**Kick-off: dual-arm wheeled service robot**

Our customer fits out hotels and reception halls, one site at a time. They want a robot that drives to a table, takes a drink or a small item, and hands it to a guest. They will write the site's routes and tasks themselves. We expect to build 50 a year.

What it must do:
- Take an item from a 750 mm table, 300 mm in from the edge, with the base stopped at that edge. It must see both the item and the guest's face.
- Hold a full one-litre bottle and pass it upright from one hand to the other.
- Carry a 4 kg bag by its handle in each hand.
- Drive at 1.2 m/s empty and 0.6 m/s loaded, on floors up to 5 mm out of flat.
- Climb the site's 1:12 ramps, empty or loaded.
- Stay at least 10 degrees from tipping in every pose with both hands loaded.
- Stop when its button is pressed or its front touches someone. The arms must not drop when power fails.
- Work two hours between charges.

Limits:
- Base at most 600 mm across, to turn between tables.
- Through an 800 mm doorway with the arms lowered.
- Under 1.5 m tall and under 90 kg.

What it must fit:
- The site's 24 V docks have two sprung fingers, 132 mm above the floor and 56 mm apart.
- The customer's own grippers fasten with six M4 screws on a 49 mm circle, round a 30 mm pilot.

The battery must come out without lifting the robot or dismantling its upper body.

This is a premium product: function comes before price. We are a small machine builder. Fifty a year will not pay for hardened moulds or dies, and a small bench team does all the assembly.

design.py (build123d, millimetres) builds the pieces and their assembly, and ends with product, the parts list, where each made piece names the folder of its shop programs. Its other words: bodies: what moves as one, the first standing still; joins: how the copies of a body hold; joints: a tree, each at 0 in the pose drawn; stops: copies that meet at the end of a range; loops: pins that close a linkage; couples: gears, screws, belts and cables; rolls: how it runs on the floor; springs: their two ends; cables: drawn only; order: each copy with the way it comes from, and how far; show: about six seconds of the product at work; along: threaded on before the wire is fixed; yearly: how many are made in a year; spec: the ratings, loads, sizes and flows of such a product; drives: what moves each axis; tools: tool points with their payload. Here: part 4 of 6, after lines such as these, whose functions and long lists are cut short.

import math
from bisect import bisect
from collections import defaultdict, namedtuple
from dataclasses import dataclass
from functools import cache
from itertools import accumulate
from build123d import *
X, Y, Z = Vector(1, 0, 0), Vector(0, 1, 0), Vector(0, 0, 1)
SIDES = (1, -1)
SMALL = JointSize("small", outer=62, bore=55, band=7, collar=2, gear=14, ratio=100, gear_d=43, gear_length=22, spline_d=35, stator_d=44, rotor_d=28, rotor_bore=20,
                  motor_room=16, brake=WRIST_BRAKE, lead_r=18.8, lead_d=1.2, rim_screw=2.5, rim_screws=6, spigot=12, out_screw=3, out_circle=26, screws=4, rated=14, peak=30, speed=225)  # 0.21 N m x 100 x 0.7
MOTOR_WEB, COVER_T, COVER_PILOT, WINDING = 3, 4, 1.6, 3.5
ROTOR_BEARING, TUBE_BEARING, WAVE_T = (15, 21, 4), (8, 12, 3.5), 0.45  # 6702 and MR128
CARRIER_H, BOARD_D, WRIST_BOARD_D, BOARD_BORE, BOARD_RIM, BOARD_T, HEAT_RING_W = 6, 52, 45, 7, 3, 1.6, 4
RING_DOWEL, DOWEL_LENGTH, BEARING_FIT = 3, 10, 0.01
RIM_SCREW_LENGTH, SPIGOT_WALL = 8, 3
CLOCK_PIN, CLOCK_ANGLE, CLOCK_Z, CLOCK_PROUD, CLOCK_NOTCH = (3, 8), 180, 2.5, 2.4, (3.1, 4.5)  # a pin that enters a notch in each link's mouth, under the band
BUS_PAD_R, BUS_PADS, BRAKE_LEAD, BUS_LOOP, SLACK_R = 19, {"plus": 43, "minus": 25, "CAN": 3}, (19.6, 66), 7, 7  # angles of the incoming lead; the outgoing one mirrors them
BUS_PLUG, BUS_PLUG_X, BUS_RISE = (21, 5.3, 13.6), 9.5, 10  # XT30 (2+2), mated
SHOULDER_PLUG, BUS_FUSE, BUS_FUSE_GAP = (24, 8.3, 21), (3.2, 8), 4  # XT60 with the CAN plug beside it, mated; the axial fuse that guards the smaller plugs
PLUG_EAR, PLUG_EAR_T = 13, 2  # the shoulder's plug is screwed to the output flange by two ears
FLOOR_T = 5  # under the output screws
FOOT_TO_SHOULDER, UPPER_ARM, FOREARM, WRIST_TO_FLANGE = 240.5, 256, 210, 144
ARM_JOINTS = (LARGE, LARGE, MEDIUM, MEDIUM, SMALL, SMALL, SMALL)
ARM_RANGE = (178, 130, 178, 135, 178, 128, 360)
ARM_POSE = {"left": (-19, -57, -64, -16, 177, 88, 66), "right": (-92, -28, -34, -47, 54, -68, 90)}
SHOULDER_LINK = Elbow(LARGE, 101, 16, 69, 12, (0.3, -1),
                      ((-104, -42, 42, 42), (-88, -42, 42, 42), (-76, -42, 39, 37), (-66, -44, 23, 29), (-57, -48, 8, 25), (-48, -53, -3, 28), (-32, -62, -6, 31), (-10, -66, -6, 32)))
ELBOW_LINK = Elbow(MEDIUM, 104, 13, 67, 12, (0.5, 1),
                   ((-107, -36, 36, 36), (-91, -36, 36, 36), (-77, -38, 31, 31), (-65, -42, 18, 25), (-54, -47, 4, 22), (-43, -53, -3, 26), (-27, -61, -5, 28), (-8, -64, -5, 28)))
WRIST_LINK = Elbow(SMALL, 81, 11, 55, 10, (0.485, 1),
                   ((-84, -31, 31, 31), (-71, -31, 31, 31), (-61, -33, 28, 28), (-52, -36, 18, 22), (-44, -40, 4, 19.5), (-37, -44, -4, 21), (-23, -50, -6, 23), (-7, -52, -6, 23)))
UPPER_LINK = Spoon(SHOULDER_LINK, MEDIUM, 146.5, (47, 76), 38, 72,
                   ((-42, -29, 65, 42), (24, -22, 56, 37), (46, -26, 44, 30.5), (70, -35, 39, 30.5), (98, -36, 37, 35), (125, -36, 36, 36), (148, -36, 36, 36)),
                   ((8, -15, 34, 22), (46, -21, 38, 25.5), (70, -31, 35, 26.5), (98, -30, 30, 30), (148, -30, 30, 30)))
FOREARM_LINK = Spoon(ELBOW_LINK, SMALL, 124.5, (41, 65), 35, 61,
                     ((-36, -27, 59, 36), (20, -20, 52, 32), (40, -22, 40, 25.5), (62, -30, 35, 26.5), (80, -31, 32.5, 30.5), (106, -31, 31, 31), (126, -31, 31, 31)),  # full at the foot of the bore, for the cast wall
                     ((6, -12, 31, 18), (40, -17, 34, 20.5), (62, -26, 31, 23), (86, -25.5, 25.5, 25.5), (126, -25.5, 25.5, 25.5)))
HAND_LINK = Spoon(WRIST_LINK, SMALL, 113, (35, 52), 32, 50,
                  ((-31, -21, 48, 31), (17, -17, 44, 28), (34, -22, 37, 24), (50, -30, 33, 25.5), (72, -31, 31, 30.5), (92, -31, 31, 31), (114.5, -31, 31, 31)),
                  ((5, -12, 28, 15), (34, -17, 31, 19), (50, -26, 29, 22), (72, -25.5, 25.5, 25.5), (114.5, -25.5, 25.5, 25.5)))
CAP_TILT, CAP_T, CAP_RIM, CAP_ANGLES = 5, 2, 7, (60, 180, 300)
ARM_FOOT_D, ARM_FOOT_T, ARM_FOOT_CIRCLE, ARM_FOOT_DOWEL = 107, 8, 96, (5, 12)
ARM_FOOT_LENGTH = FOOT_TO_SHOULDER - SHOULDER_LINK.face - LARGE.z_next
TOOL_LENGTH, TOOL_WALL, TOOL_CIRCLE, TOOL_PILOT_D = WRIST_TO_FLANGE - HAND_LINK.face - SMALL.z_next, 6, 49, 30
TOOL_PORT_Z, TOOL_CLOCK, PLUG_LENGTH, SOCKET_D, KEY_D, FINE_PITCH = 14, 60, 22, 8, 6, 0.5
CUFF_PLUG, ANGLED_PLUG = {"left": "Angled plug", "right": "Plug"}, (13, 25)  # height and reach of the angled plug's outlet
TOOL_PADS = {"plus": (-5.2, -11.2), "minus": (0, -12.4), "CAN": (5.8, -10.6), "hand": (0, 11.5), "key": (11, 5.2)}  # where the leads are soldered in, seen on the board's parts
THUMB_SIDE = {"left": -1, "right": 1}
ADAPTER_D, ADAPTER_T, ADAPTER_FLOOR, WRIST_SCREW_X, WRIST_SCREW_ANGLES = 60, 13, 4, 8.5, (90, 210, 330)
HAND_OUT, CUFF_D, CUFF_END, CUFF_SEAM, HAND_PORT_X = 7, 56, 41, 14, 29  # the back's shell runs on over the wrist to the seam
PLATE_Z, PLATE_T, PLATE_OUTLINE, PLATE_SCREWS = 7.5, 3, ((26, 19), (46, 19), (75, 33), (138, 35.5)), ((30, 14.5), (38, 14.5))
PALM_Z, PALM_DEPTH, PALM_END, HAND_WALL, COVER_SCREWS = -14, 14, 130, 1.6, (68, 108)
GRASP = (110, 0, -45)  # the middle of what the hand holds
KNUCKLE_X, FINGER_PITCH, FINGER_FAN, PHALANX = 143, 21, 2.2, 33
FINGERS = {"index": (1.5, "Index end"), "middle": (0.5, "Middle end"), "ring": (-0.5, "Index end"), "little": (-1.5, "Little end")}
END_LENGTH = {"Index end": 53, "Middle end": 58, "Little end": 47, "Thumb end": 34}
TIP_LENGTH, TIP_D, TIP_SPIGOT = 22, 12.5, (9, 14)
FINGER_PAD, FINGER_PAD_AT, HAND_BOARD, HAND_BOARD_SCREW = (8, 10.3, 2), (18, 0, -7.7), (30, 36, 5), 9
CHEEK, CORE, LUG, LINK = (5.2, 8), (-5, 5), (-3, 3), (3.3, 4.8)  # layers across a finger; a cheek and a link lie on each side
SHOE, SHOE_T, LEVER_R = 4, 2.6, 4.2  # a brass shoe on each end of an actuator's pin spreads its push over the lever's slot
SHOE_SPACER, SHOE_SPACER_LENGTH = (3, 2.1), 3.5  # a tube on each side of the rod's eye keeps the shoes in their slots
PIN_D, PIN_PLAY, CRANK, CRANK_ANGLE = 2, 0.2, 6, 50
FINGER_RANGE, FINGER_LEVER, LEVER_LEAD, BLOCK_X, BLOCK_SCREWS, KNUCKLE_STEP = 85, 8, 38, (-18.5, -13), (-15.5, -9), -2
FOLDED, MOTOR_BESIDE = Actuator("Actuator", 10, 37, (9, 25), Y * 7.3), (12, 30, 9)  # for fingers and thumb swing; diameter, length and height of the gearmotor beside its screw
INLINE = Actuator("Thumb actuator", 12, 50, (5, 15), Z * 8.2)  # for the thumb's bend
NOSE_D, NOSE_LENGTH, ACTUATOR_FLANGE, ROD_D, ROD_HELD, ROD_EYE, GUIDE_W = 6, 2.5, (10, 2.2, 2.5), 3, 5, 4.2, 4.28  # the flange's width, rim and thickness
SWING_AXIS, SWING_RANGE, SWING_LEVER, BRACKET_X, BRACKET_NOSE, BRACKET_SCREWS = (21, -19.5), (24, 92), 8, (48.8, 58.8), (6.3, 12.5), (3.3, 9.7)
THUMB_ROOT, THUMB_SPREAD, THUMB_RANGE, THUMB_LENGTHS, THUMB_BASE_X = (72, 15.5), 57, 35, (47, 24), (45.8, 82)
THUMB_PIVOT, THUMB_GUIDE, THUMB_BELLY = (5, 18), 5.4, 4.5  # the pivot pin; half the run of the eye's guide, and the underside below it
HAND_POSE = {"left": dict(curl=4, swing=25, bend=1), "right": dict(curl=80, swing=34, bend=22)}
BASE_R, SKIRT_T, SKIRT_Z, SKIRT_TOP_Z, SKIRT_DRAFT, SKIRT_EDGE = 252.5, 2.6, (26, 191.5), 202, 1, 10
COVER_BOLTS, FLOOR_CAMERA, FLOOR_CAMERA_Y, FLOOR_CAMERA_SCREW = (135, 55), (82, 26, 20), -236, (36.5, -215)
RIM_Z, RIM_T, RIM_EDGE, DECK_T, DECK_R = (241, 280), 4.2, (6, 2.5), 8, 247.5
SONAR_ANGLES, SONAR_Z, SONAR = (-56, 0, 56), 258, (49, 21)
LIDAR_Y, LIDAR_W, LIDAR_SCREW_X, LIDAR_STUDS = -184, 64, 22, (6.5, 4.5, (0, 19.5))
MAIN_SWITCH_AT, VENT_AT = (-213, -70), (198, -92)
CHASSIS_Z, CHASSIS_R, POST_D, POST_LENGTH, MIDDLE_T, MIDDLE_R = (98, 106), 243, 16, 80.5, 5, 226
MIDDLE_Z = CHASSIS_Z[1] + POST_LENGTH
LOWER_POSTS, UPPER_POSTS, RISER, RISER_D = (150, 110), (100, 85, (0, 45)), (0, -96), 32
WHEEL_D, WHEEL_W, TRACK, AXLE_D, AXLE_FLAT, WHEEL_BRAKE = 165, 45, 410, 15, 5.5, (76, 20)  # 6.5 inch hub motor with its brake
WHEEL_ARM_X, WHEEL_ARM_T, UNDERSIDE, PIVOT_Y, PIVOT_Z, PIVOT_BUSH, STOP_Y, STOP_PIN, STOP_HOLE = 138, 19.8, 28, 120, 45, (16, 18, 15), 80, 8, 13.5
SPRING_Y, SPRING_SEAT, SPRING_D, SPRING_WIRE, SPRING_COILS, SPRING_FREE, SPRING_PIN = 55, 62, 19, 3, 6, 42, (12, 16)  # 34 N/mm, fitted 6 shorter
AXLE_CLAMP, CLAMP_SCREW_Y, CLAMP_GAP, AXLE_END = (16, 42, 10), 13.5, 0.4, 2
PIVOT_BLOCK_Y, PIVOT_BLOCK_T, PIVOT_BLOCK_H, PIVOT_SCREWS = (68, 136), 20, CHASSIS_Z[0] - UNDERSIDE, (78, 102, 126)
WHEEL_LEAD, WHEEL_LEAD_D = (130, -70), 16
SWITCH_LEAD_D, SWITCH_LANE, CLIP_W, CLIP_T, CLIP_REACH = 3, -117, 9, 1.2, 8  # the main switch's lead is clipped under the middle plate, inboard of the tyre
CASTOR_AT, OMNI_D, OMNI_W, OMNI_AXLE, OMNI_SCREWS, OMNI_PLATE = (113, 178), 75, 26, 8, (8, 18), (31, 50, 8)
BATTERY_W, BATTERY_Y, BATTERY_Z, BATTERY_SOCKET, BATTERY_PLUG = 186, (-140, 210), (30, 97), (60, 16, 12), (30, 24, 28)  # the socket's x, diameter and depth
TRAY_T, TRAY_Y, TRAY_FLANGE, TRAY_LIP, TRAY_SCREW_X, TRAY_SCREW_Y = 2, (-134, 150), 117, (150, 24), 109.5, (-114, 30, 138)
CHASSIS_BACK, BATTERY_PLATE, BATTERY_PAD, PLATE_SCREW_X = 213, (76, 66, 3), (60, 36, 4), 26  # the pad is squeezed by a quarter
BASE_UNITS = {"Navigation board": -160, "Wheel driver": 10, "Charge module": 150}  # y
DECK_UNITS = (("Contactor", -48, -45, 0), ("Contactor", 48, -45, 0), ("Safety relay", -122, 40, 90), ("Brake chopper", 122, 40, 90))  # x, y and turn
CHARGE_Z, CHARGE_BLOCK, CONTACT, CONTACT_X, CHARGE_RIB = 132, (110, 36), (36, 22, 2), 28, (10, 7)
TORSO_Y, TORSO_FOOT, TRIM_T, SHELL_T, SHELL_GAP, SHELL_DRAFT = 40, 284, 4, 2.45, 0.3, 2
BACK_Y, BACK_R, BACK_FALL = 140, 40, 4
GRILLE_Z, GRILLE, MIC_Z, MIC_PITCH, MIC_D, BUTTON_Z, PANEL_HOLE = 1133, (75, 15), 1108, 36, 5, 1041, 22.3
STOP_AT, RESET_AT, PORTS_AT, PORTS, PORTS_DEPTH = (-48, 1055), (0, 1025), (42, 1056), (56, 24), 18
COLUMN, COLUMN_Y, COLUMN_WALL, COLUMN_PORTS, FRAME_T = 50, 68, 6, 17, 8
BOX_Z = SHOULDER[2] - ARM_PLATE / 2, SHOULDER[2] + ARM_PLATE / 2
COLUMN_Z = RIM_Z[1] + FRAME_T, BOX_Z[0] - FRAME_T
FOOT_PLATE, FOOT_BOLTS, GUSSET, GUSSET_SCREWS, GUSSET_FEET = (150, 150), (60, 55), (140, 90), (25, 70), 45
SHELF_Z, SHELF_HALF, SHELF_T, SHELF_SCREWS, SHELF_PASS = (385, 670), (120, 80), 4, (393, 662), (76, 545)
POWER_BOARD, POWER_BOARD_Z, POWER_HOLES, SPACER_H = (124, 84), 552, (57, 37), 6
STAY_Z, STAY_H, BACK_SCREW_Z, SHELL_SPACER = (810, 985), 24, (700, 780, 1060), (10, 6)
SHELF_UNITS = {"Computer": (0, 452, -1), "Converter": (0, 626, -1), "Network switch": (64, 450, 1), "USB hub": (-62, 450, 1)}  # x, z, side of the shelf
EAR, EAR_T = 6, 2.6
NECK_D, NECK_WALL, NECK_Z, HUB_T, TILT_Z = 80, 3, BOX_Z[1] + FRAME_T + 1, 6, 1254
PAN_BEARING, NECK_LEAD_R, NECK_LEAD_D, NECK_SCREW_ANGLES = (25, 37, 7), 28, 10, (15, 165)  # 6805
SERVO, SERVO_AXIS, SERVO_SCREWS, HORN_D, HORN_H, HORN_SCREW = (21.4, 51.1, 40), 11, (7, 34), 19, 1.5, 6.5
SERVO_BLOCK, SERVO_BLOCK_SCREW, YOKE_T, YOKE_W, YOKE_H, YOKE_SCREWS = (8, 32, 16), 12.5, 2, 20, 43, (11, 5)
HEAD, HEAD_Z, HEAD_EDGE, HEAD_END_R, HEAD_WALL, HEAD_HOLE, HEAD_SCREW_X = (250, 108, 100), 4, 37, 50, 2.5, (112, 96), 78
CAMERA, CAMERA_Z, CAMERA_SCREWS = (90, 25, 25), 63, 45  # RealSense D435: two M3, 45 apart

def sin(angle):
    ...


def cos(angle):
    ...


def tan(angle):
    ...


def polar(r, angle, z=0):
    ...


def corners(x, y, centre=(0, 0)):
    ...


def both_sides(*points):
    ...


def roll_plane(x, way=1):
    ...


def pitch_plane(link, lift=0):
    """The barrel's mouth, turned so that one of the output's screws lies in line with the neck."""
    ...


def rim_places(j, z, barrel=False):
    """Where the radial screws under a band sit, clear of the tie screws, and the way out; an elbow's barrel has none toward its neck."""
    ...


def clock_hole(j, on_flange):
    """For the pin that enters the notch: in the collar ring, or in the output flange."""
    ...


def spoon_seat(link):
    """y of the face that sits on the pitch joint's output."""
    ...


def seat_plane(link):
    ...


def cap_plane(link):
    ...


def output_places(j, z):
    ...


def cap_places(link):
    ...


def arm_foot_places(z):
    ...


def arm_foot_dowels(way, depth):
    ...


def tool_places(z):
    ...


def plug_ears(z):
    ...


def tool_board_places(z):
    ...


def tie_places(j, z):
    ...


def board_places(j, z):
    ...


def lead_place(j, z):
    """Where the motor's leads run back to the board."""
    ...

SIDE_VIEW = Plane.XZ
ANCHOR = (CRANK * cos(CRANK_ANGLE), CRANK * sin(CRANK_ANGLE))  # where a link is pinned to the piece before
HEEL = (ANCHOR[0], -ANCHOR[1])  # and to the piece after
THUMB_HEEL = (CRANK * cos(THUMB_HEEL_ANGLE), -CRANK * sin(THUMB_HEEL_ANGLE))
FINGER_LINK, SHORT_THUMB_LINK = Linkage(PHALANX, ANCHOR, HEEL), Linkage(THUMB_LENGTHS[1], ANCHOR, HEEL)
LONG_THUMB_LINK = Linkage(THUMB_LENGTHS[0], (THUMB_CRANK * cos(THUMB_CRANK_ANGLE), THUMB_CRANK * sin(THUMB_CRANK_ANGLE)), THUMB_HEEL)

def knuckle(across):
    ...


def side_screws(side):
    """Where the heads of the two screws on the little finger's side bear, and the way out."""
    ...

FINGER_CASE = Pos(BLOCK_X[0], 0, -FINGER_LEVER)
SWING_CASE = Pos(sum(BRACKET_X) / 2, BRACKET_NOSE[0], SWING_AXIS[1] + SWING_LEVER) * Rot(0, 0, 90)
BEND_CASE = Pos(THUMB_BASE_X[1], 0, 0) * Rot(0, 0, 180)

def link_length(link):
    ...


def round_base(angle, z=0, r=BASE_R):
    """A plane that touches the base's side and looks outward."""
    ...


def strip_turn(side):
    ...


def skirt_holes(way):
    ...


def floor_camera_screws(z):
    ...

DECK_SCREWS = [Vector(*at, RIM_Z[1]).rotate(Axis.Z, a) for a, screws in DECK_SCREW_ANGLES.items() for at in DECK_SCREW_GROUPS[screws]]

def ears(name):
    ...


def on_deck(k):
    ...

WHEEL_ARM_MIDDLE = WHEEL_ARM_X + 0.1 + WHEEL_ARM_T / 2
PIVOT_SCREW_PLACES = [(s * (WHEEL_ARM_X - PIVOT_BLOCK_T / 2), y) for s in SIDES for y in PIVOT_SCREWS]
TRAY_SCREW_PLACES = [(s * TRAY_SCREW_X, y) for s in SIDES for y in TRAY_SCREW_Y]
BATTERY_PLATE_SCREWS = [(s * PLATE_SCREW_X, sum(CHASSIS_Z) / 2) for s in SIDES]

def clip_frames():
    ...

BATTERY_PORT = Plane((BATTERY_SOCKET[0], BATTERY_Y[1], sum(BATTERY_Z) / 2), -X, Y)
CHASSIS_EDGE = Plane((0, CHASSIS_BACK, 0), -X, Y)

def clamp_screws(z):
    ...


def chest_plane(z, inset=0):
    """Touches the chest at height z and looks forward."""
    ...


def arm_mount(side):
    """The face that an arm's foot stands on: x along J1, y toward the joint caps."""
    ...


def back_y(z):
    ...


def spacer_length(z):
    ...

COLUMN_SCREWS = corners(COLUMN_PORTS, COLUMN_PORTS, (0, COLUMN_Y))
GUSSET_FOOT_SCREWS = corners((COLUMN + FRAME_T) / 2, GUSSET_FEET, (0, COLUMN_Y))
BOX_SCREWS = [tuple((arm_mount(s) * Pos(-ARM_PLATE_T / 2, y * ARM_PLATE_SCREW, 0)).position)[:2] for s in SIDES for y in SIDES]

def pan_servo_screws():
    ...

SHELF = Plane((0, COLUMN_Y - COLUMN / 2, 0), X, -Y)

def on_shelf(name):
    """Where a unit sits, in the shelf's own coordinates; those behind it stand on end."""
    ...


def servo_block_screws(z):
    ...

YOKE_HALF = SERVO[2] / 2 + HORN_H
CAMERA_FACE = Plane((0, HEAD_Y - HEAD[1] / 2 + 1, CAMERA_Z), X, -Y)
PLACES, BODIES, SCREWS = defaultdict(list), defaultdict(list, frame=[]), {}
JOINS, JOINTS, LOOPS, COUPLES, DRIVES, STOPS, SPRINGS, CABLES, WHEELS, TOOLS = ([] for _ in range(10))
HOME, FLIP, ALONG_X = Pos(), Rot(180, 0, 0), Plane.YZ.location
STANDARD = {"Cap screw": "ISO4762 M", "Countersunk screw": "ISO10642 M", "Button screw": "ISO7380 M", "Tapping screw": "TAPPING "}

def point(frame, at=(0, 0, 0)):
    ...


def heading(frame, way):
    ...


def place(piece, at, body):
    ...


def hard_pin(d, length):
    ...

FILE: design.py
class Bench:
    """The steps that build one group; ways are given in its frame, and copies belong to its body unless another is named."""

    def __init__(self, name, frame=HOME, body="frame", steps=None):
        self.name, self.frame, self.body, self.steps = name, frame, body, [] if steps is None else steps

    def at(self, frame, body=None):
        return Bench(self.name, frame, body or self.body, self.steps)

    def step(self, copies, way, travel):
        self.steps.append({"put": copies, **({"in_place": way} if isinstance(way, str) else {"from": heading(self.frame, way), "travel": travel} if self.steps else {})})
        return copies

    def fit(self, piece, at=HOME, way=Z, travel=80, body=None, join=None):
        copy = self.step([place(piece, self.frame * at, body or self.body)], way, travel)[0]
        if join:
            JOINS.append([copy, *join])
        return copy

    def slip(self, piece, at, *moves):
        """For a piece that goes in round a corner; the moves lead from its place outward."""
        self.steps.append({"put": [place(piece, self.frame * at, self.body)], "path": [point(HOME, Vector(heading(self.frame, move)) * move.length) for move in moves]})
        return self.steps[-1]["put"][0]

    def unit(self, parts, way=Z, travel=80):
        return self.step([place(piece, self.frame * at, body or self.body) for piece, at, body in parts], way, travel)

    def screws(self, kind, d, length, seats, way=Z, body=None, depth=3):
        name = f"{kind} {'M' * STANDARD[kind].endswith('M')}{d:g}x{length:g}"
        SCREWS[name] = {"bought": f"{STANDARD[kind]}{d:g}x{length:g}"}
        return self.unit([(name, Plane(Vector(at), z_dir=way).location, body) for at in seats], way, length + depth)

    def pin(self, length, at, into, body=None):
        """A pin pressed into a reamed hole across a finger."""
        return self.fit(hard_pin(PIN_D, length), Plane((at[0], length / 2, at[1]), X, -Y).location, -Y, 20, body, (into, "press"))

    def mount(self, group, way=Z, travel=100):
        self.steps.append({"group": group.name, "steps": group.steps})
        self.step(["@" + group.name], way, travel)


def joint(name, on, moves, frame, axis, limits=None, kind="hinge", **more):
    JOINTS.append({"name": name, "type": kind, "on": on, "moves": moves, "at": point(frame), "axis": heading(frame, axis), **({"range": [round(v, 3) for v in limits]} if limits else {}), **more})


def drive(name, by, rated, peak, speed, brake=False):
    DRIVES.append({"joint": name, "by": by, "rated": rated, "peak": peak, "speed": speed, "brake": brake})


def fit_band(bench, j, frame, barrel=False):
    """The ring of screws in a link's mouth, and the band over them."""
    mouth = bench.at(bench.frame * frame)
    for at, out in rim_places(j, -j.rim_z, barrel):
        mouth.fit(f"Rim screw M{j.rim_screw:g}", Plane(at, z_dir=out).location, out, RIM_SCREW_LENGTH + 3)
    return mouth.fit(f"Band {j.name}", way="opened")  # a closed ring, stretched on

def fit_clock_pin(bench, j, on_flange, into):
    hole = clock_hole(j, on_flange)
    bench.fit(hard_pin(*CLOCK_PIN), Plane(hole.at - hole.along * CLOCK_PROUD, z_dir=hole.along).location, -hole.along, 12, join=(into, "press"))


def cartridge(name, j, frame, angle, fixed, moving, flange):
    """One joint: motor, reducer, brake, encoders and driver. The rotor's bearings are pressed on the shaft first, and slide into housing and cover."""
    rotor, turn, size = f"{name} rotor", Rot(0, 0, angle), j.name
    bench, spindle = Bench(f"{name} cartridge", frame, fixed), Bench(f"{name} spindle", frame, rotor)
    bearing = lambda z, way: spindle.unit([("Rotor bearing outer", Pos(0, 0, z), fixed), ("Rotor bearing inner", Pos(0, 0, z), rotor)], way, 25)
    housing = bench.fit(f"Motor housing {size}")
    stator = bench.fit(f"Stator {size}", way=-Z, travel=30, join=(housing, "glue"))
    shaft = spindle.fit(f"Rotor shaft {size}")
    magnets = spindle.fit(f"Rotor {size}", way=-Z, travel=45, join=(shaft, "glue"))
    rear_z = j.z_cover + COVER_PILOT - ROTOR_BEARING[2]
    front, rear = bearing(j.z_web, Z), bearing(rear_z, -Z)
    bench.mount(spindle, -Z, 45)
    bench.fit("Wave washer", Pos(0, 0, rear_z - WAVE_T), -Z, 25)  # 1 high when free; drawn flat at its fitted height
    bench.fit("Lead sleeve", Pos(lead_place(j, j.z_brake)), -Z, 15, join=(bench.fit(f"Rear cover {size}", way=-Z, travel=25), "press"))
    cam = bench.fit(f"Wave generator {size}", travel=20, body=rotor)  # pressed up to its shoulder, with the shaft's rear end on the anvil; the cup then slides over it
    ring, spline = bench.unit([(f"Reducer ring {size}", HOME, fixed), (f"Flexspline {size}", turn, moving)], Z, 20)
    bench.fit(hard_pin(RING_DOWEL, DOWEL_LENGTH), Pos(j.tie_circle / 2, 0, j.z_ring - DOWEL_LENGTH / 2), travel=30, join=(ring, "press"))
    bench.fit(hard_pin(j.out_screw, DOWEL_LENGTH), turn * Pos(j.out_circle / 2, 0, j.z_out - DOWEL_LENGTH / 2), Z, 15, moving, (spline, "press"))
    fit_clock_pin(bench, j, False, bench.fit(f"Collar ring {size}", travel=30))
    ties = "Cap screw", j.rim_screw, j.tie_length, tie_places(j, j.z_brake), -Z
    if not j.brake.flange:
        bench.screws(*ties)
    bench.fit(f"{j.brake.name} hub", Pos(0, 0, j.z_brake), -Z, 20, rotor, (shaft, "press"))
    bench.unit([(j.brake.name, Pos(0, 0, j.z_brake), fixed), (f"{j.brake.name} disc", Pos(0, 0, j.z_brake), rotor)], -Z, 20)
    if j.brake.flange:
        bench.screws(*ties)
    tube = bench.fit(f"Cable tube {size}", turn, -Z, 85, moving, (spline, "press"))
    steady = bench.unit([("Tube bearing outer", Pos(0, 0, j.z_shaft), rotor), ("Tube bearing inner", Pos(0, 0, j.z_shaft), moving)], -Z, 15)
    bench.fit("Motor encoder ring", Pos(0, 0, j.z_magnets), -Z, 15, rotor, (shaft, "press"))
    bench.fit("Output encoder ring", Pos(0, 0, j.z_magnets), -Z, 15, moving, (tube, "press"))
    bench.fit("Board carrier" if j.wrist else "Heat ring", Pos(0, 0, j.z_carrier), -Z, 15)
    bench.fit("Wrist driver board" if j.wrist else "Driver board", Pos(0, 0, j.z_board) * Rot(0, 180, 0), -Z, 15)
    bench.screws("Cap screw", 2, 12 if j.wrist else 12 + j.brake.length, board_places(j, j.z_board - BOARD_T), -Z)
    if flange:
        output = bench.at(frame * turn, moving)
        fit_clock_pin(output, j, True, output.fit(flange, travel=15))
        output.screws("Cap screw", j.out_screw, 10, output_places(j, j.z_out + FLOOR_T))
    JOINS.extend([a, shaft, "press"] for a in (cam, front[1], rear[1]))
    JOINS.append([steady[0], shaft, "glue"])
    joint(rotor, fixed, rotor, frame, Z)
    COUPLES.append({"follows": rotor, "drive": name, "ratio": -j.ratio, "between": [cam, spline], "unit": True})
    drive(name, [stator, magnets], j.rated, j.peak, j.speed, brake=True)
    return bench


ARM_LINKS = (("Shoulder link", SHOULDER_LINK), ("Upper arm link", UPPER_LINK), ("Elbow link", ELBOW_LINK), ("Forearm link", FOREARM_LINK), ("Wrist link", WRIST_LINK), ("Hand link", HAND_LINK))
ARM_BODIES = ("shoulder", "upper arm", "elbow", "forearm", "wrist", "hand link", "hand")
ARM_SIDE = {"left": 1, "right": -1}


def arm_frames(arm):
    """The foot's frame and each link's, with their bodies."""
    frames = [arm_mount(ARM_SIDE[arm])]
    for k, (reach, angle) in enumerate(zip((FOOT_TO_SHOULDER, 0, UPPER_ARM, 0, FOREARM, 0, WRIST_TO_FLANGE), ARM_POSE[arm])):
        frames.append(frames[-1] * Pos(reach, 0, 0) * (Rot(0, angle, 0) if k % 2 else Rot(angle, 0, 0)))
    return frames, ["frame", *(f"{arm} {name}" for name in ARM_BODIES)]


def cartridge_seat(k):
    """Where joint k + 1 sits in the link before it."""
    return (roll_plane(ARM_FOOT_LENGTH) if k == 0 else pitch_plane(ARM_LINKS[k - 1][1]) if k % 2 else roll_plane(ARM_LINKS[k - 1][1].face)).location


def fit_cartridge(bench, arm, k, housing):
    (frames, bodies), j, angle, name = arm_frames(arm), ARM_JOINTS[k], ARM_POSE[arm][k], f"{arm} J{k + 1}"
    seat = bench.at(frames[k] * cartridge_seat(k), bodies[k])
    joint(name, bodies[k], bodies[k + 1], frames[k + 1] if k % 2 else seat.frame, Y if k % 2 else Z, (-ARM_RANGE[k] - angle, ARM_RANGE[k] - angle))
    flange = None if k % 2 else "Tool hub" if k == 6 else f"Output flange {j.name}"
    seat.mount(cartridge(name, j, seat.frame, angle - (k == 6) * TOOL_CLOCK * THUMB_SIDE[arm], bodies[k], bodies[k + 1], flange), Z, 85)
    JOINS.append([fit_band(seat, j, HOME, barrel=k % 2 == 1), housing, "press"])


def fit_arm_foot(robot, arm):
    """The foot takes its cartridge first; that one's lead is plugged into the controller before the foot goes on its dowels."""
    seat = robot.at(arm_mount(ARM_SIDE[arm]) * ALONG_X)
    foot = Bench(f"{arm} arm foot", seat.frame)
    fit_unit(seat, "Arm controller", HOME)
    fit_cartridge(foot, arm, 0, foot.fit("Arm foot"))
    seat.mount(foot, travel=60)
    seat.screws("Cap screw", 5, 16, arm_foot_places(ARM_FOOT_T))


def bus_plug_at(k):
    """Where the plug after joint k lies in the next link: in the mouth of an elbow's neck, or under a spoon's cap."""
    link = ARM_LINKS[k - 1][1]
    return Vector(-link.face + 2, 0, 0) if k % 2 else Vector(BUS_PLUG_X, spoon_seat(link) + BUS_RISE + link.elbow.size.out_screw / 2, 0)


def bus_fuse_at():
    """In the plus wire behind the upper arm's plug."""
    return bus_plug_at(2) + (BUS_PLUG[0] + BUS_FUSE_GAP, 0, -BUS_FUSE[0])


def tool_frame(arm):
    return arm_frames(arm)[0][7] * ALONG_X * Pos(0, 0, -TOOL_LENGTH) * Rot(0, 0, -TOOL_CLOCK * THUMB_SIDE[arm])


def hand_frame(arm):
    return arm_frames(arm)[0][7] * Pos(HAND_OUT, 0, 0)


def tool_port(angle=90):
    return Plane(polar(SMALL.outer / 2, angle, TOOL_PORT_Z), Z, polar(1, angle)).location


HAND_PORT = Pos(HAND_PORT_X, 0, CUFF_D / 2 + 0.5)
TOOL_BOARD_SEAT = Pos(0, 0, TOOL_LENGTH - TOOL_WALL) * Rot(0, 180, 0)


def tool_pad(name):
    return (TOOL_BOARD_SEAT * Pos(*TOOL_PADS[name], BOARD_T)).position


def fit_arm(robot, arm):
    frames, bodies = arm_frames(arm)
    for k, (piece, link) in enumerate(ARM_LINKS, 1):
        bench, loaded = robot.at(frames[k], bodies[k]), Bench(f"{bodies[k]} with its joint", frames[k], bodies[k])
        copy = loaded.fit(piece)
        fit_cartridge(loaded, arm, k, copy)
        if k % 2:
            bench.fit("Shoulder plug" if k == 1 else "Bus plug", Pos(bus_plug_at(k)), X, 25)
            if k == 1:
                bench.at(frames[k] * Pos(bus_plug_at(k)) * ALONG_X).screws("Cap screw", 2, 6, plug_ears(PLUG_EAR_T), depth=SHOULDER_PLUG[0])
            bench.mount(loaded, X, 35)
            JOINS.append([fit_band(bench, link.size, roll_plane(-link.face, -1).location), copy, "press"])
        else:
            j, cap = link.elbow.size, bench.at(frames[k] * cap_plane(link).location)
            bench.mount(loaded, Y, 70)
            bench.at(frames[k] * seat_plane(link).location).screws("Cap screw", j.out_screw, 10, output_places(j, FLOOR_T), depth=25)
            if k == 2:
                bench.slip("Bus fuse", Pos(bus_fuse_at()) * ALONG_X, X * -(bus_fuse_at().X + BUS_FUSE[1] / 2), Y * 25)
            bench.slip("Bus plug", Pos(bus_plug_at(k)), X * -(BUS_PLUG_X + BUS_PLUG[0] / 2), Y * 25)
            cap.fit(f"Joint cap {j.name}", travel=15)
            cap.unit([("Black cap screw", Pos(at + Z * CAP_T), None) for at in cap_places(link)], Z, 10)
    tool = Bench(f"{arm} tool flange", tool_frame(arm), bodies[7])
    flange = tool.fit("Tool flange")
    tool.fit("Tool board", TOOL_BOARD_SEAT, -Z, 30)
    tool.screws("Cap screw", 2, 6, tool_board_places(TOOL_LENGTH - TOOL_WALL - BOARD_T), -Z, depth=20)
    socket = tool.at(tool.frame * tool_port()).fit("Socket", travel=20)
    for s in SIDES:
        tool.at(tool.frame * tool_port(90 + s * TOOL_CLOCK)).fit("Teach button", travel=20)
    end = robot.at(tool.frame, tool.body)
    end.mount(tool, Z, 25)
    JOINS.append([fit_band(end, SMALL, FLIP), flange, "press"])
    wrist = end.at(frames[7] * ALONG_X)
    wrist.fit("Wrist adapter", travel=20)
    wrist.screws("Countersunk screw", 4, 20, tool_places(ADAPTER_T))
    hand, hand_socket = build_hand(arm, hand_frame(arm), bodies[7])
    wrist.mount(hand, Z, 20)
    for a in WRIST_SCREW_ANGLES:
        wrist.screws("Countersunk screw", 3, 16, [polar(ADAPTER_D / 2, a, WRIST_SCREW_X)], polar(1, a))
    for piece, frame, seat in (("Plug", tool.frame * tool_port(), socket), (CUFF_PLUG[arm], hand_frame(arm) * HAND_PORT * Rot(0, 0, 180), hand_socket)):
        end.at(frame).fit(piece, travel=12, join=(seat, "press"))  # it latches inside the socket


def turned_by(at, angle):
    """A point (x, z) of a finger after it has curled by this angle."""
    return at[0] * cos(angle) + at[1] * sin(angle), at[1] * cos(angle) - at[0] * sin(angle)


def coupled(link, curl):
    """How far the crossed link curls the next phalanx, and how the link then lies to this one."""
    (x, z), length, phalanx = turned_by(link.anchor, -curl), link_length(link), link.phalanx
    span = math.hypot(x - phalanx, z)
    heel = math.degrees(math.atan2(z, x - phalanx) + math.acos((span**2 + CRANK**2 - length**2) / (2 * span * CRANK)))
    return 360 + math.degrees(math.atan2(link.heel[1], link.heel[0])) - heel, -math.degrees(math.atan2(CRANK * sin(heel) - z, phalanx + CRANK * cos(heel) - x))


def fit_link(bench, name, piece, root, link, curl, reach, anchor, on, carrier, follower):
    """The first link of a phalanx that starts at root and has curled so far of its reach; gives the next phalanx's frame at no curl, its curl and its reach, and the step that fits the second link."""
    (next_curl, lie), (next_reach, last_lie) = coupled(link, curl), coupled(link, reach)
    eye, next_root = root * Pos(link.anchor[0], 0, link.anchor[1]) * Rot(0, curl + lie, 0), root * Rot(0, curl, 0) * Pos(link.phalanx, 0, 0)
    bench.at(eye).fit(piece, SIDE_VIEW.offset(LINK[0]).location, -Y, 15, f"{name} link")
    if anchor:
        bench.at(root).pin(10, link.anchor, anchor, on)
    joint(f"{name} link", on, f"{name} link", eye, Y, (coupled(link, 0)[1] - curl - lie - 1, reach + last_lie - curl - lie + 1))
    joint(follower, carrier, follower, next_root, Y, (-next_curl - 1, next_reach - next_curl + 1))
    LOOPS.append({"between": [f"{name} link", follower], "at": point(eye, (link_length(link), 0, 0)), "axis": heading(eye, Y)})
    return next_root, next_curl, next_reach, lambda: bench.at(eye).fit(piece, SIDE_VIEW.offset(-LINK[1]).location, Y, 15, f"{name} link")


def fit_actuator(bench, name, kind, case, stroke, limits):
    """An actuator whose rod's eye stands stroke ahead of its flange. It slides straight in, eye first, and two screws clock and hold it."""
    seat = bench.at(bench.frame * case)
    rod, copies = seat.frame * Pos(stroke, 0, 0), seat.unit([(kind.name, HOME, None), (f"{kind.name} rod", Pos(stroke, 0, 0), f"{name} rod")], -X, 45)
    seat.screws("Cap screw", 2, 6, [kind.ear * s - X * ACTUATOR_FLANGE[2] for s in SIDES], -X)
    joint(f"{name} rod", bench.body, f"{name} rod", rod, X, (limits[0] - stroke - 0.1, limits[1] - stroke + 0.1), "slide")
    return copies, rod


def fit_shoes(bench, name, eye, lever, pivot, arm, swing):
    """A pin turns in the rod's eye; the shoes on its ends slide in the slots of a lever that has this arm, and turns so far from square."""
    along = Vector(point(eye)) - Vector(point(pivot))
    slot = bench.at(Plane(point(eye), along, along.cross(Vector(heading(eye, Y)))).location, f"{name} shoe")
    axle = Bench(f"{name} drive pin", slot.frame, slot.body)
    pin = axle.pin(16, (0, 0), axle.fit("Shoe", SIDE_VIEW.offset(-CHEEK[1]).location))
    axle.fit("Shoe spacer", SIDE_VIEW.offset(SHOE_T - CHEEK[1]).location, -Y, 16)
    slot.mount(axle, Y, 20)
    slot.fit("Shoe spacer", SIDE_VIEW.offset(CHEEK[1] - SHOE_T - SHOE_SPACER_LENGTH).location, -Y, SHOE_T + SHOE_SPACER_LENGTH + 1)
    slot.fit("Shoe", SIDE_VIEW.offset(CHEEK[1] - SHOE_T).location, -Y, 5, join=(pin, "press"))
    joint(slot.body, lever, slot.body, slot.frame, X, (arm - along.length - 0.3, arm / cos(swing) - along.length + 0.3), "slide")
    LOOPS.append({"between": [slot.body, f"{name} rod"], "at": point(eye), "axis": heading(eye, Y)})


def fit_tip(bench, piece, frame, body, second_link):
    end = bench.at(frame, body)
    lug = end.fit("Finger lug", way=Y, travel=25)
    end.pin(10, HEEL, lug)
    second_link()
    end.fit("Finger tip", Pos(END_LENGTH[piece] - TIP_LENGTH, 0, 0) * ALONG_X, X, 25, join=(end.fit(piece, way=X, travel=15, join=(lug, "glue")), "glue"))


def build_finger(name, frame, palm_body, end_piece, curl):
    bench = Bench(name, frame, palm_body)
    stroke = lambda angle: FINGER_LEVER * tan(LEVER_LEAD - angle) - BLOCK_X[0]
    base = bench.fit("Knuckle block")
    joint(name, palm_body, name, frame, Y, (-curl, FINGER_RANGE - curl))
    actuator, eye = fit_actuator(bench, name, FOLDED, FINGER_CASE, stroke(curl), (stroke(FINGER_RANGE), stroke(0)))
    root, end_curl, _, twin = fit_link(bench, name, "Finger link", frame, FINGER_LINK, curl, FINGER_RANGE, base, palm_body, name, f"{name} end")
    fit_tip(bench, end_piece, root * Rot(0, end_curl, 0), f"{name} end", twin)
    first = bench.at(frame * Rot(0, curl, 0), name)
    phalanx = first.fit("Phalanx", travel=30)
    bench.pin(16, (0, 0), base)
    first.pin(16, (PHALANX, 0), phalanx)
    fit_shoes(bench, name, eye, name, frame, FINGER_LEVER, FINGER_RANGE - LEVER_LEAD)
    first.fit("Phalanx cover", travel=10, join=(phalanx, "glue"))
    first.fit("Finger pad", Pos(FINGER_PAD_AT), -Z, 4, join=(phalanx, "glue"))
    drive(name, actuator, 1.2, 1.6, 260, True)  # 150 N, 200 N peak, on the 8 mm lever; in fingers and thumb "brake" is the self-locking screw
    return bench


def thumb_axis(arm):
    side = THUMB_SIDE[arm]
    return Pos(0, side * SWING_AXIS[0], SWING_AXIS[1]) * Rot(-side * (90 + HAND_POSE[arm]["swing"]), 0, 0)


def build_thumb(arm, frame, palm_body):
    side, pose, name = THUMB_SIDE[arm], HAND_POSE[arm], f"{arm} thumb"
    swing, bend, middle = pose["swing"], pose["bend"], sum(BRACKET_X) / 2
    facing = frame * (HOME if side > 0 else Pos(2 * middle, 0, 0) * Rot(0, 0, 180))
    axis = frame * thumb_axis(arm)
    root = axis * Pos(THUMB_ROOT[0], 0, THUMB_ROOT[1]) * Rot(0, -THUMB_SPREAD, 0)
    joint(f"{name} swing", palm_body, f"{name} base", axis * Pos(middle, 0, 0), X * -side, (SWING_RANGE[0] - swing, SWING_RANGE[1] - swing))
    joint(f"{name} bend", f"{name} base", name, root, Y, (-bend, THUMB_RANGE - bend))
    digit = Bench(f"{name} digit", axis, f"{name} base")
    base = digit.fit(f"{arm.capitalize()} thumb base")
    stroke = lambda angle: THUMB_BASE_X[1] - THUMB_ROOT[0] - THUMB_ROOT[1] * tan(THUMB_RANGE / 2 - angle)
    bender, eye = fit_actuator(digit, f"{name} bend", INLINE, BEND_CASE, stroke(bend), (stroke(0), stroke(THUMB_RANGE)))
    second, curl, reach, twin = fit_link(digit, name, "Long thumb link", root, LONG_THUMB_LINK, bend, THUMB_RANGE, base, digit.body, name, f"{name} middle")
    mid = digit.at(second * Rot(0, curl, 0), f"{name} middle")
    joint_piece = mid.fit("Thumb middle", way=Y, travel=25)
    mid.fit("Thumb band", way=X, travel=25, join=(joint_piece, "glue"))
    mid.pin(10, THUMB_HEEL, joint_piece)
    twin()
    nail = Bench(f"{name} tip", mid.frame)
    third, end_curl, _, twin = fit_link(nail, f"{name} middle", "Short thumb link", second, SHORT_THUMB_LINK, curl, reach, None, name, mid.body, f"{name} end")
    fit_tip(nail, "Thumb end", third * Rot(0, end_curl, 0), f"{name} end", twin)
    mid.mount(nail, X.rotate(Axis.Y, coupled(SHORT_THUMB_LINK, curl)[1]), 30)
    mid.pin(16, (THUMB_LENGTHS[1], 0), joint_piece)
    first = digit.at(root * Rot(0, bend, 0), name)
    shell = first.fit("Thumb root", way=(0, 0, 1), travel=45)
    digit.at(root).pin(16, (0, 0), base)
    mid.pin(16, (0, 0), joint_piece)
    first.at(second).pin(16, ANCHOR, shell)
    fit_shoes(digit, f"{name} bend", eye, name, root, THUMB_ROOT[1], THUMB_RANGE / 2)
    JOINS.append([first.slip("Thumb pad", HOME, Z * -6, X.rotate(Axis.Y, THUMB_SPREAD - bend) * 60), shell, "glue"])
    first.fit("Thumb sleeve", travel=20, join=(shell, "glue"))
    bench = Bench(name, facing, palm_body)
    bracket = bench.fit("Thumb bracket")
    stroke = lambda angle: SWING_AXIS[0] - BRACKET_NOSE[0] + SWING_LEVER * tan(angle - sum(SWING_RANGE) / 2)
    swinger, eye = fit_actuator(bench, f"{name} swing", FOLDED, SWING_CASE, stroke(swing), [stroke(a) for a in SWING_RANGE])
    bench.at(axis).mount(digit, Z, 30)
    bench.at(axis).fit(hard_pin(*THUMB_PIVOT), Pos(THUMB_BASE_X[0] - 0.4, 0, 0) * ALONG_X, -X, 25, join=(bracket, "press"))
    fit_shoes(bench, f"{name} swing", eye * Rot(90 - 90 * side, 0, 0), digit.body, axis * Pos(middle, 0, 0), SWING_LEVER, (SWING_RANGE[1] - SWING_RANGE[0]) / 2)
    drive(f"{name} bend", bender, 2.3, 3.1, 70, True)  # the same forces on the 15.5 lever
    drive(f"{name} swing", swinger, 1.2, 1.6, 107, True)
    return bench


def build_hand(arm, frame, body):
    side, top = THUMB_SIDE[arm], PLATE_Z + PLATE_T
    bench = Bench(f"{arm} hand", frame, body)
    TOOLS.append({"on": bench.fit("Palm plate"), "at": point(frame, GRASP), "payload_kg": 4.4})
    bench.mount(build_thumb(arm, frame, body), (0, side * 0.5, -1), 60)
    bench.screws("Countersunk screw", 2.5, 8, [(sum(BRACKET_X) / 2, side * y, top) for y in BRACKET_SCREWS])
    stem = bench.fit("Wrist stem", ALONG_X, -X, 30)
    bench.screws("Countersunk screw", 3, 8, [(x, s * y, top) for x, y in PLATE_SCREWS for s in SIDES])
    bench.fit(f"{arm.capitalize()} palm", way=-Z, travel=50)
    for finger, (across, end_piece) in FINGERS.items():
        seat = bench.at(frame * knuckle(side * across))
        seat.mount(build_finger(f"{arm} {finger}", seat.frame, body, end_piece, HAND_POSE[arm]["curl"]), X, 60)
        seat.screws("Countersunk screw", 2.5, 8, [(x, 0, top) for x in BLOCK_SCREWS])
    bench.fit("Hand controller", Pos(sum(COVER_SCREWS) / 2, 0, top), travel=20)
    bench.screws("Cap screw", 2, 8, [(sum(COVER_SCREWS) / 2 + s * HAND_BOARD_SCREW, 0, top + HAND_BOARD[2]) for s in SIDES])
    back = Bench(f"{arm} hand back", frame, body)
    back.fit(f"{arm.capitalize()} hand back")
    socket = back.fit("Socket", HAND_PORT, travel=20)
    back.fit("Socket nut", Pos(HAND_PORT_X, 0, CUFF_D / 2 - 3) * FLIP, -Z, 45)
    bench.mount(back, Z, 50)
    bench.screws("Tapping screw", 2.2, 6.5, [at for at, _ in side_screws(side)], Y * -side)
    bench.screws("Tapping screw", 2.2, 9.5, [(x, 0, PLATE_Z - 1.5) for x in COVER_SCREWS], -Z)
    bench.fit("Cuff", ALONG_X, -X, 50, join=(stem, "glue"))
    return bench, socket


def fit_unit(bench, name, at):
    seat = bench.at(bench.frame * at)
    seat.fit(name, travel=60)
    seat.screws("Cap screw", 3, 6, [(*ear, EAR_T) for ear in ears(name)])


def fit_castor(robot, k, centre):
    name, axle = f"omni wheel {k}", Pos(*centre, OMNI_D / 2)
    WHEELS.append([name, robot.unit([("Omni bracket", Pos(*centre), None), ("Omni wheel", axle, name)], -Z)[1]])
    robot.screws("Cap screw", 5, 16, [(*seat, CHASSIS_Z[1]) for seat in corners(*OMNI_SCREWS, centre)])
    joint(name, "frame", name, axle, X)


def fit_drive_wheel(robot, name, side, chassis):
    """The pivot block's screws draw the drive up against its spring."""
    arm, wheel, out = f"{name} suspension", f"{name} wheel", X * side
    bench, hub, x = Bench(f"{name} drive"), Pos(side * TRACK / 2, 0, WHEEL_D / 2) * Rot(0, 0, 90 - 90 * side), side * WHEEL_ARM_MIDDLE
    across = lambda x, y, z: Plane((side * x, y, z), Y, out).location
    robot.fit(hard_pin(*SPRING_PIN), Pos(x, SPRING_Y, CHASSIS_Z[1] - SPRING_PIN[1]), travel=20, join=(chassis, "press"))
    bearer = bench.fit("Pivot block", Pos(side * (WHEEL_ARM_X - PIVOT_BLOCK_T / 2), 0, 0))
    stop = bench.fit(hard_pin(STOP_PIN, 40), across(WHEEL_ARM_X - PIVOT_BLOCK_T, STOP_Y, PIVOT_Z), out, 30, join=(bearer, "press"))
    swing = Bench(f"{name} swing arm", body=arm)
    lever = swing.fit("Wheel arm", Pos(x, 0, 0))
    swing.fit("Pivot bush", across(WHEEL_ARM_MIDDLE - PIVOT_BUSH[2] / 2, PIVOT_Y, PIVOT_Z), out, 25, join=(lever, "press"))
    swing.fit(hard_pin(*SPRING_PIN), Pos(x, SPRING_Y, SPRING_SEAT - SPRING_PIN[1] / 2), travel=20, join=(lever, "press"))
    bench.mount(swing, out, 30)
    bench.fit("Arm pivot", across(WHEEL_ARM_X + 20, PIVOT_Y, PIVOT_Z), out, 45)
    motor = bench.unit([("Hub stator", hub, arm), ("Hub wheel", hub, wheel)], Z, 40)
    clamp = bench.at(Pos(x, 0, WHEEL_D / 2 + AXLE_FLAT), arm)
    JOINS.append([motor[0], clamp.fit("Axle clamp", travel=20), "clamp"])
    clamp.screws("Cap screw", 6, 20, clamp_screws(AXLE_CLAMP[2]))
    SPRINGS.append({"copy": bench.fit("Wheel spring", Pos(x, SPRING_Y, SPRING_SEAT), travel=60), "from": [arm, [x, SPRING_Y, SPRING_SEAT]], "to": ["frame", [x, SPRING_Y, CHASSIS_Z[0]]]})
    robot.mount(bench, -Z, 170)
    robot.screws("Countersunk screw", 6, 20, [(*at, CHASSIS_Z[1]) for at in PIVOT_SCREW_PLACES if at[0] * side > 0])
    travel = math.degrees((STOP_HOLE - STOP_PIN) / 2 / (PIVOT_Y - STOP_Y))
    joint(arm, "frame", arm, Pos(x, PIVOT_Y, PIVOT_Z), X, (-travel, travel))
    joint(wheel, arm, wheel, Pos(hub.position), X)
    STOPS.extend({"joint": arm, "at": round(s * travel, 3), "between": [lever, stop]} for s in SIDES)
    WHEELS.append([wheel, motor[1]])
    drive(wheel, motor, 6, 16, 1040, brake=True)  # 1.5 m/s; the two brakes hold 145 N, twice the pull of a 1:12 ramp


def build_front_skirt():
    bench = Bench("front skirt")
    shell = bench.fit("Front skirt")
    for name, s in ARM_SIDE.items():
        window = bench.at(strip_turn(s))
        window.fit("LED tape", way=Y, travel=20, join=(window.fit(f"{name.capitalize()} light strip", way=Y, travel=20, join=(shell, "glue")), "glue"))
    bench.fit("Bumper", travel=190, join=(shell, "glue"))
    bench.fit("Main switch", Pos(*MAIN_SWITCH_AT, SKIRT_TOP_Z), travel=30, join=(shell, "snap"))
    return bench


def build_rear_skirt():
    bench = Bench("rear skirt")
    charger = bench.fit("Charge block", way=-Y, travel=130, join=(bench.fit("Rear skirt"), "glue"))
    for s in SIDES:
        bench.fit("Charge contact", round_base(180, CHARGE_Z).location * Pos(s * CONTACT_X, 0, 2 - CONTACT[2] / 2), Y, 20, join=(charger, "glue"))
    return bench


def fit_skirt_screws(robot, way):
    """The rear shell's four, all reached from outside, free it and lay open the battery and the boards."""
    for h in skirt_holes(way):
        robot.screws("Countersunk screw", 3, 8, [h.at], -h.along)

def fit_battery(robot):
    """It slides in from behind, with the robot on its wheels."""
    battery, keeper = robot.fit("Battery", way=Y, travel=370), Bench("battery plate", CHASSIS_EDGE.location)
    keeper.fit("Battery pad", Pos(0, sum(BATTERY_Z) / 2 + 4) * FLIP, -Z, 20, join=(keeper.fit("Battery plate"), "glue"))
    robot.mount(keeper, Y, 30)
    robot.at(keeper.frame).screws("Cap screw", 4, 10, [(*at, BATTERY_PLATE[2]) for at in BATTERY_PLATE_SCREWS])
    robot.fit("Battery plug", BATTERY_PORT.location, Y, 20, join=(battery, "press"))  # it latches inside the socket


def build_deck():
    bench = Bench("deck")
    rim = bench.fit("Rim")
    bench.fit("Cable riser", Pos(*RISER), -Z, 20, join=(rim, "glue"))
    for at in DECK_SCREWS:
        bench.fit("Rim block", Pos(at.X, at.Y), join=(rim, "glue"))
    deck = bench.fit("Deck")
    bench.fit("Large cable bush", Pos(*RISER, RIM_Z[1]), travel=20, join=(deck, "press"))
    bench.unit([("Shell screw", Pos(at), None) for at in DECK_SCREWS], Z, 20)
    for a in SONAR_ANGLES:
        bench.at(round_base(a, SONAR_Z).location).fit("Sonar", travel=30, join=(rim, "snap"))
    return bench


def fit_base(robot):
    chassis = robot.fit("Chassis")
    robot.fit("Battery tray", way=-Z, travel=20)
    robot.screws("Button screw", 5, 10, [(*at, CHASSIS_Z[0] - TRAY_T) for at in TRAY_SCREW_PLACES], -Z)
    for at in both_sides(WHEEL_LEAD):
        robot.fit("Small cable bush", Pos(*at, CHASSIS_Z[1]), travel=20, join=(chassis, "press"))
    robot.unit([("Post", Pos(*at, CHASSIS_Z[1]), None) for at in corners(*LOWER_POSTS)])
    robot.screws("Cap screw", 6, 20, [(*at, CHASSIS_Z[0]) for at in corners(*LOWER_POSTS)], -Z)
    for name, side in ARM_SIDE.items():
        fit_drive_wheel(robot, name, side, chassis)
    for k, centre in enumerate(corners(*CASTOR_AT), 1):
        fit_castor(robot, k, centre)
    for name, y in BASE_UNITS.items():
        fit_unit(robot, name, Pos(0, y, CHASSIS_Z[1]))
    middle, top = Bench("middle plate"), MIDDLE_Z + MIDDLE_T
    sheet = middle.fit("Middle plate")
    middle.fit("Large cable bush", Pos(*RISER, top), travel=20, join=(sheet, "press"))
    middle.unit([("Post", Pos(*at, top), None) for at in corners(*UPPER_POSTS)])
    middle.screws("Button screw", 6, 16, [(*at, MIDDLE_Z) for at in corners(*UPPER_POSTS)], -Z)
    middle.fit("Floor camera", way=-Z)
    middle.screws("Cap screw", 3, 10, floor_camera_screws(top))
    middle.fit("Lidar", Pos(0, LIDAR_Y, top))
    middle.screws("Cap screw", 3, 8, [(s * LIDAR_SCREW_X, LIDAR_Y, MIDDLE_Z) for s in SIDES], -Z)
    for clip in clip_frames():
        middle.at(clip).fit("Cable clip", travel=15)
        middle.at(clip).screws("Cap screw", 3, 6, [(CLIP_REACH, 0, 2 * CLIP_T)])
    robot.mount(middle)
    robot.screws("Button screw", 6, 16, [(*at, top) for at in corners(*LOWER_POSTS)])
    robot.unit([("Cover spacer", Pos(*at, top), None) for at in corners(*COVER_BOLTS)])
    robot.mount(build_front_skirt(), travel=260)
    robot.screws("Button screw", 5, 16, [(*at, SKIRT_TOP_Z + 0.1) for at in corners(*COVER_BOLTS)])
    fit_skirt_screws(robot, -1)
    robot.mount(build_deck())
    robot.screws("Button screw", 6, 16, [(*at, RIM_Z[1]) for at in corners(*UPPER_POSTS)])
    fit_battery(robot)
    robot.mount(build_rear_skirt(), Y, 140)
    fit_skirt_screws(robot, 1)


def fit_frame(robot):
    mast = Bench("column")
    mast.fit("Foot plate")
    mast.fit("Column")
    mast.screws("Countersunk screw", 6, 20, [(*at, RIM_Z[1]) for at in COLUMN_SCREWS], -Z)
    for s in SIDES:
        mast.fit("Gusset", Pos(s * (COLUMN + FRAME_T) / 2, COLUMN_Y, COLUMN_Z[0]) * ALONG_X, X * s)
        mast.screws("Cap screw", 6, 16, [(s * (COLUMN / 2 + FRAME_T), COLUMN_Y, COLUMN_Z[0] + z) for z in GUSSET_SCREWS], X * s)
    mast.screws("Countersunk screw", 4, 16, [(*at, RIM_Z[1]) for at in GUSSET_FOOT_SCREWS], -Z)
    robot.mount(mast)
    robot.screws("Cap screw", 8, 16, [(*at, COLUMN_Z[0]) for at in corners(*FOOT_BOLTS, (0, COLUMN_Y))])
    robot.fit("Foot lip", travel=820, join=(robot.fit("Foot trim", travel=820, join=("Deck-1", "glue")), "glue"))
    for k, (name, *_) in enumerate(DECK_UNITS):
        fit_unit(robot, name, on_deck(k))
    shelf = Bench("electronics", SHELF.location)
    shelf.fit("Electronics tray")
    for name in SHELF_UNITS:
        fit_unit(shelf, name, on_shelf(name))
    posts = corners(*POWER_HOLES, (0, POWER_BOARD_Z))
    shelf.unit([("Board spacer", Pos(*at, SHELF_T), None) for at in posts])
    shelf.fit("Power board", Pos(0, POWER_BOARD_Z, SHELF_T + SPACER_H))
    shelf.screws("Cap screw", 3, 12, [(*at, SHELF_T + SPACER_H + BOARD_T) for at in posts])
    robot.mount(shelf, -Y)
    robot.at(shelf.frame).screws("Button screw", 5, 10, [(0, z, SHELF_T) for z in SHELF_SCREWS])
    box = Bench("shoulder box")
    box.fit("Box floor")
    for s in SIDES:
        side = box.at(arm_mount(s) * ALONG_X * Rot(0, 0, 90 + 90 * s))
        bearer = box.fit("Arm plate", side.frame)
        for hole in arm_foot_dowels(-Z, ARM_FOOT_DOWEL[1] / 2):
            side.fit(hard_pin(*ARM_FOOT_DOWEL), Pos(hole.at - Z * hole.depth), travel=15, join=(bearer, "press"))
    box.screws("Countersunk screw", 6, 20, [(*at, COLUMN_Z[1]) for at in BOX_SCREWS], -Z)
    robot.mount(box)
    robot.screws("Cap screw", 6, 20, [(*at, BOX_Z[0]) for at in COLUMN_SCREWS])
    for arm in ARM_SIDE:
        fit_arm_foot(robot, arm)


NECK, SKULL = Pos(0, TORSO_Y, 0), Pos(0, TORSO_Y, TILT_Z)


def fit_neck(robot):
    lid, top = Bench("pan drive"), BOX_Z[1] + FRAME_T
    lid.fit("Box top")
    pan = lid.unit([("Servo", NECK * Pos(0, 0, BOX_Z[1]), None), ("Servo horn", NECK * Pos(0, 0, BOX_Z[1]), "neck")], -Z)
    lid.screws("Countersunk screw", 2.5, 12, pan_servo_screws())
    robot.mount(lid)
    robot.screws("Countersunk screw", 6, 20, [(*at, top) for at in BOX_SCREWS])
    neck, turntable = robot.at(NECK, "neck"), Bench("neck hub", NECK, "neck")
    hub = turntable.fit("Neck hub")
    rings = turntable.unit([(f"Pan bearing {ring}", Pos(0, 0, top - PAN_BEARING[2]), body) for ring, body in (("outer", "frame"), ("inner", "neck"))], -Z, 20)
    JOINS.append([rings[1], hub, "press"])
    neck.mount(turntable)
    neck.screws("Countersunk screw", 2.5, 16, [(s * HORN_SCREW, 0, NECK_Z + HUB_T) for s in SIDES])
    nod, axis = Bench("tilt drive", NECK, "neck"), Pos(SERVO[2] / 2, 0, TILT_Z) * ALONG_X
    tilt = nod.unit([("Servo", axis, None), ("Servo horn", axis, "head")])
    nod.fit("Servo block", way=X)
    nod.screws("Cap screw", 2.5, 12, [(SERVO[2] / 2 + SERVO_BLOCK[0], s * SERVO_SCREWS[0], TILT_Z - SERVO_SCREWS[1]) for s in SIDES], X)
    neck.mount(nod)
    neck.screws("Cap screw", 3, 20, servo_block_screws(NECK_Z + HUB_T + SERVO_BLOCK[2]))
    head = robot.at(SKULL, "head")
    fork = Bench("yoke", SKULL, "head")
    yoke = fork.fit("Yoke")
    for s in SIDES:
        fork.fit("Clinch nut", Pos(s * YOKE_SCREWS[0], YOKE_SCREWS[1], YOKE_H) * FLIP, -Z, 60, join=(yoke, "press"))
    head.mount(fork)
    for s in SIDES:
        head.screws("Cap screw", 2.5, 6, [(s * (YOKE_HALF + YOKE_T), y * HORN_SCREW, 0) for y in SIDES], X * s)
    for piece, turn in (("Rear neck half", 0), ("Neck half", 180)):
        half = neck.at(NECK * Rot(0, 0, turn))
        half.fit(piece, way=Y)
        for a in NECK_SCREW_ANGLES:
            half.screws("Countersunk screw", 2.5, 8, [polar(NECK_D / 2, a, NECK_Z + HUB_T / 2)], polar(1, a))
    joint("head pan", "frame", "neck", NECK * Pos(0, 0, top), Z, (-80, 80))
    joint("head tilt", "neck", "head", SKULL, X, (-60, 60))  # panned by more than 5, the controller ends the nod at 45 down, clear of the shoulders
    drive("head pan", pan, 1, 2, 330)
    drive("head tilt", tilt, 1, 2, 330)


def back_plane(at):
    return Plane((at[0], BACK_Y, at[1]), -X, Y)


def fit_shells(robot):
    front = Bench("front shell")
    shell = front.fit("Front shell")
    for z in STAY_Z:
        front.fit("Shell stay", Pos(0, 0, z), Y, 110, join=(shell, "glue"))
    front.fit("Front collar", way=Y, travel=100, join=(shell, "glue"))
    front.fit("Chest trim", way=-Y, travel=20, join=(shell, "glue"))
    front.fit("Grille", chest_plane(GRILLE_Z, -0.05).location, -Y, 20, join=(shell, "glue"))
    for name, z in (("Speaker", GRILLE_Z), ("Microphone board", MIC_Z)):
        front.fit(name, chest_plane(z, SHELL_T + 0.2).location * FLIP, Y, 110, join=(shell, "glue"))
    front.fit("Power button", chest_plane(BUTTON_Z).location, -Y, 40)
    front.fit("Button nut", chest_plane(BUTTON_Z, SHELL_T).location * FLIP, Y, 40)
    robot.mount(front, -Y, 220)
    for s in SIDES:
        robot.screws("Button screw", 4, 10, [(s * (COLUMN / 2 + 4.1), COLUMN_Y, z) for z in STAY_Z], X * s)
    rear = Bench("rear shell")
    shell = rear.fit("Rear shell")
    rear.fit("Rear collar", way=-Y, travel=70, join=(shell, "glue"))
    for name, at in (("Stop button", STOP_AT), ("Reset button", RESET_AT)):
        rear.fit(name, back_plane(at).location, Y, 40)
        rear.fit("Button nut", back_plane(at).offset(-SHELL_T).location * FLIP, -Y, 40)
    rear.fit("Port panel", back_plane(PORTS_AT).location, Y, 30, join=(shell, "snap"))
    for name, z in zip(("Waist spacer", "Waist spacer", "Back spacer"), BACK_SCREW_Z):
        rear.fit(name, Plane((0, COLUMN_Y + COLUMN / 2, z), X, Y).location, -Y, 60, join=(shell, "glue"))
    robot.mount(rear, Y, 180)
    for z in BACK_SCREW_Z:
        robot.screws("Button screw", 5, 5 * math.ceil((spacer_length(z) + SHELL_T + COLUMN_WALL) / 5), [(0, back_y(z), z)], Y)


def fit_head(robot):
    face, head = Bench("face", SKULL, "head"), robot.at(SKULL, "head")
    face.fit("Head front")
    eye = face.at(SKULL * CAMERA_FACE.location)
    eye.unit([("Head camera", HOME, None), ("Camera glass", HOME, None)], Z, 35)
    eye.screws("Cap screw", 3, 6, [(s * CAMERA_SCREWS / 2, 0, -CAMERA[2] - 3) for s in SIDES], -Z)
    head.mount(face)
    head.screws("Cap screw", 3, 10, [(s * YOKE_SCREWS[0], YOKE_SCREWS[1], YOKE_H + YOKE_T + 5) for s in SIDES])
    head.fit("Head back", way=Y)
    head.screws("Tapping screw", 2.9, 13, [(s * HEAD_SCREW_X, 3, HEAD_Z + HEAD[2] / 2) for s in SIDES], Y)


ROBOT = Bench("robot")
fit_base(ROBOT)
fit_frame(ROBOT)
fit_neck(ROBOT)
fit_shells(ROBOT)
fit_head(ROBOT)
for each in ARM_SIDE:
    fit_arm(ROBOT, each)


# ---------------------------------------------------------------- cables; only the loops at the wrists show
def leg(body, frame, *points):
    return [(body, Vector(point(frame, at))) for at in points]


def route(d, stops, finish="black rubber", radius=4):
    """A cable along these corners, which it rounds at so many diameters; a bare point is on the frame."""
    stops = [stop if isinstance(stop, tuple) and isinstance(stop[0], str) else ("frame", Vector(stop)) for stop in stops]
    runs = [b - a for (_, a), (_, b) in zip(stops, stops[1:])]
    needs = [0, *(radius * d * tan(a.get_angle(b) / 2) for a, b in zip(runs, runs[1:])), 0]
    shares = [min(1, 0.98 * run.length / max(a + b, 1e-6)) for run, a, b in zip(runs, needs, needs[1:])]
    laid = [(*stops[0], runs[0])]
    for k, (body, at) in enumerate(stops[1:-1], 1):
        cut = needs[k] * min(shares[k - 1:k + 1])
        laid += [(body, at - runs[k - 1].normalized() * cut, runs[k - 1]), (body, at + runs[k].normalized() * cut, runs[k])] if cut > 0.5 else [(body, at, runs[k])]
    CABLES.append({"d": d, "finish": finish, "through": [[body, point(HOME, at), heading(HOME, way)] for body, at, way in (*laid, (*stops[-1], runs[-1]))]})


def bus_pad(j, way, pole, lift=0, lean=0):
    """Where a wire of the incoming (way = 1) or the outgoing lead stands in the back of the board."""
    return polar(BUS_PAD_R + lean, 90 - way * (90 - BUS_PADS[pole]), j.z_board - BOARD_T - lift)


def slack(at, way, aside, rise):
    """The corners of one spare turn, which leaves and rejoins a run along way, rise further on."""
    return [at + (way * u + aside * v) * SLACK_R + rise * (k / 3 - 0.5) for k, (u, v) in enumerate(((1, 0), (1, 2), (-1, 2), (-1, 0)))]
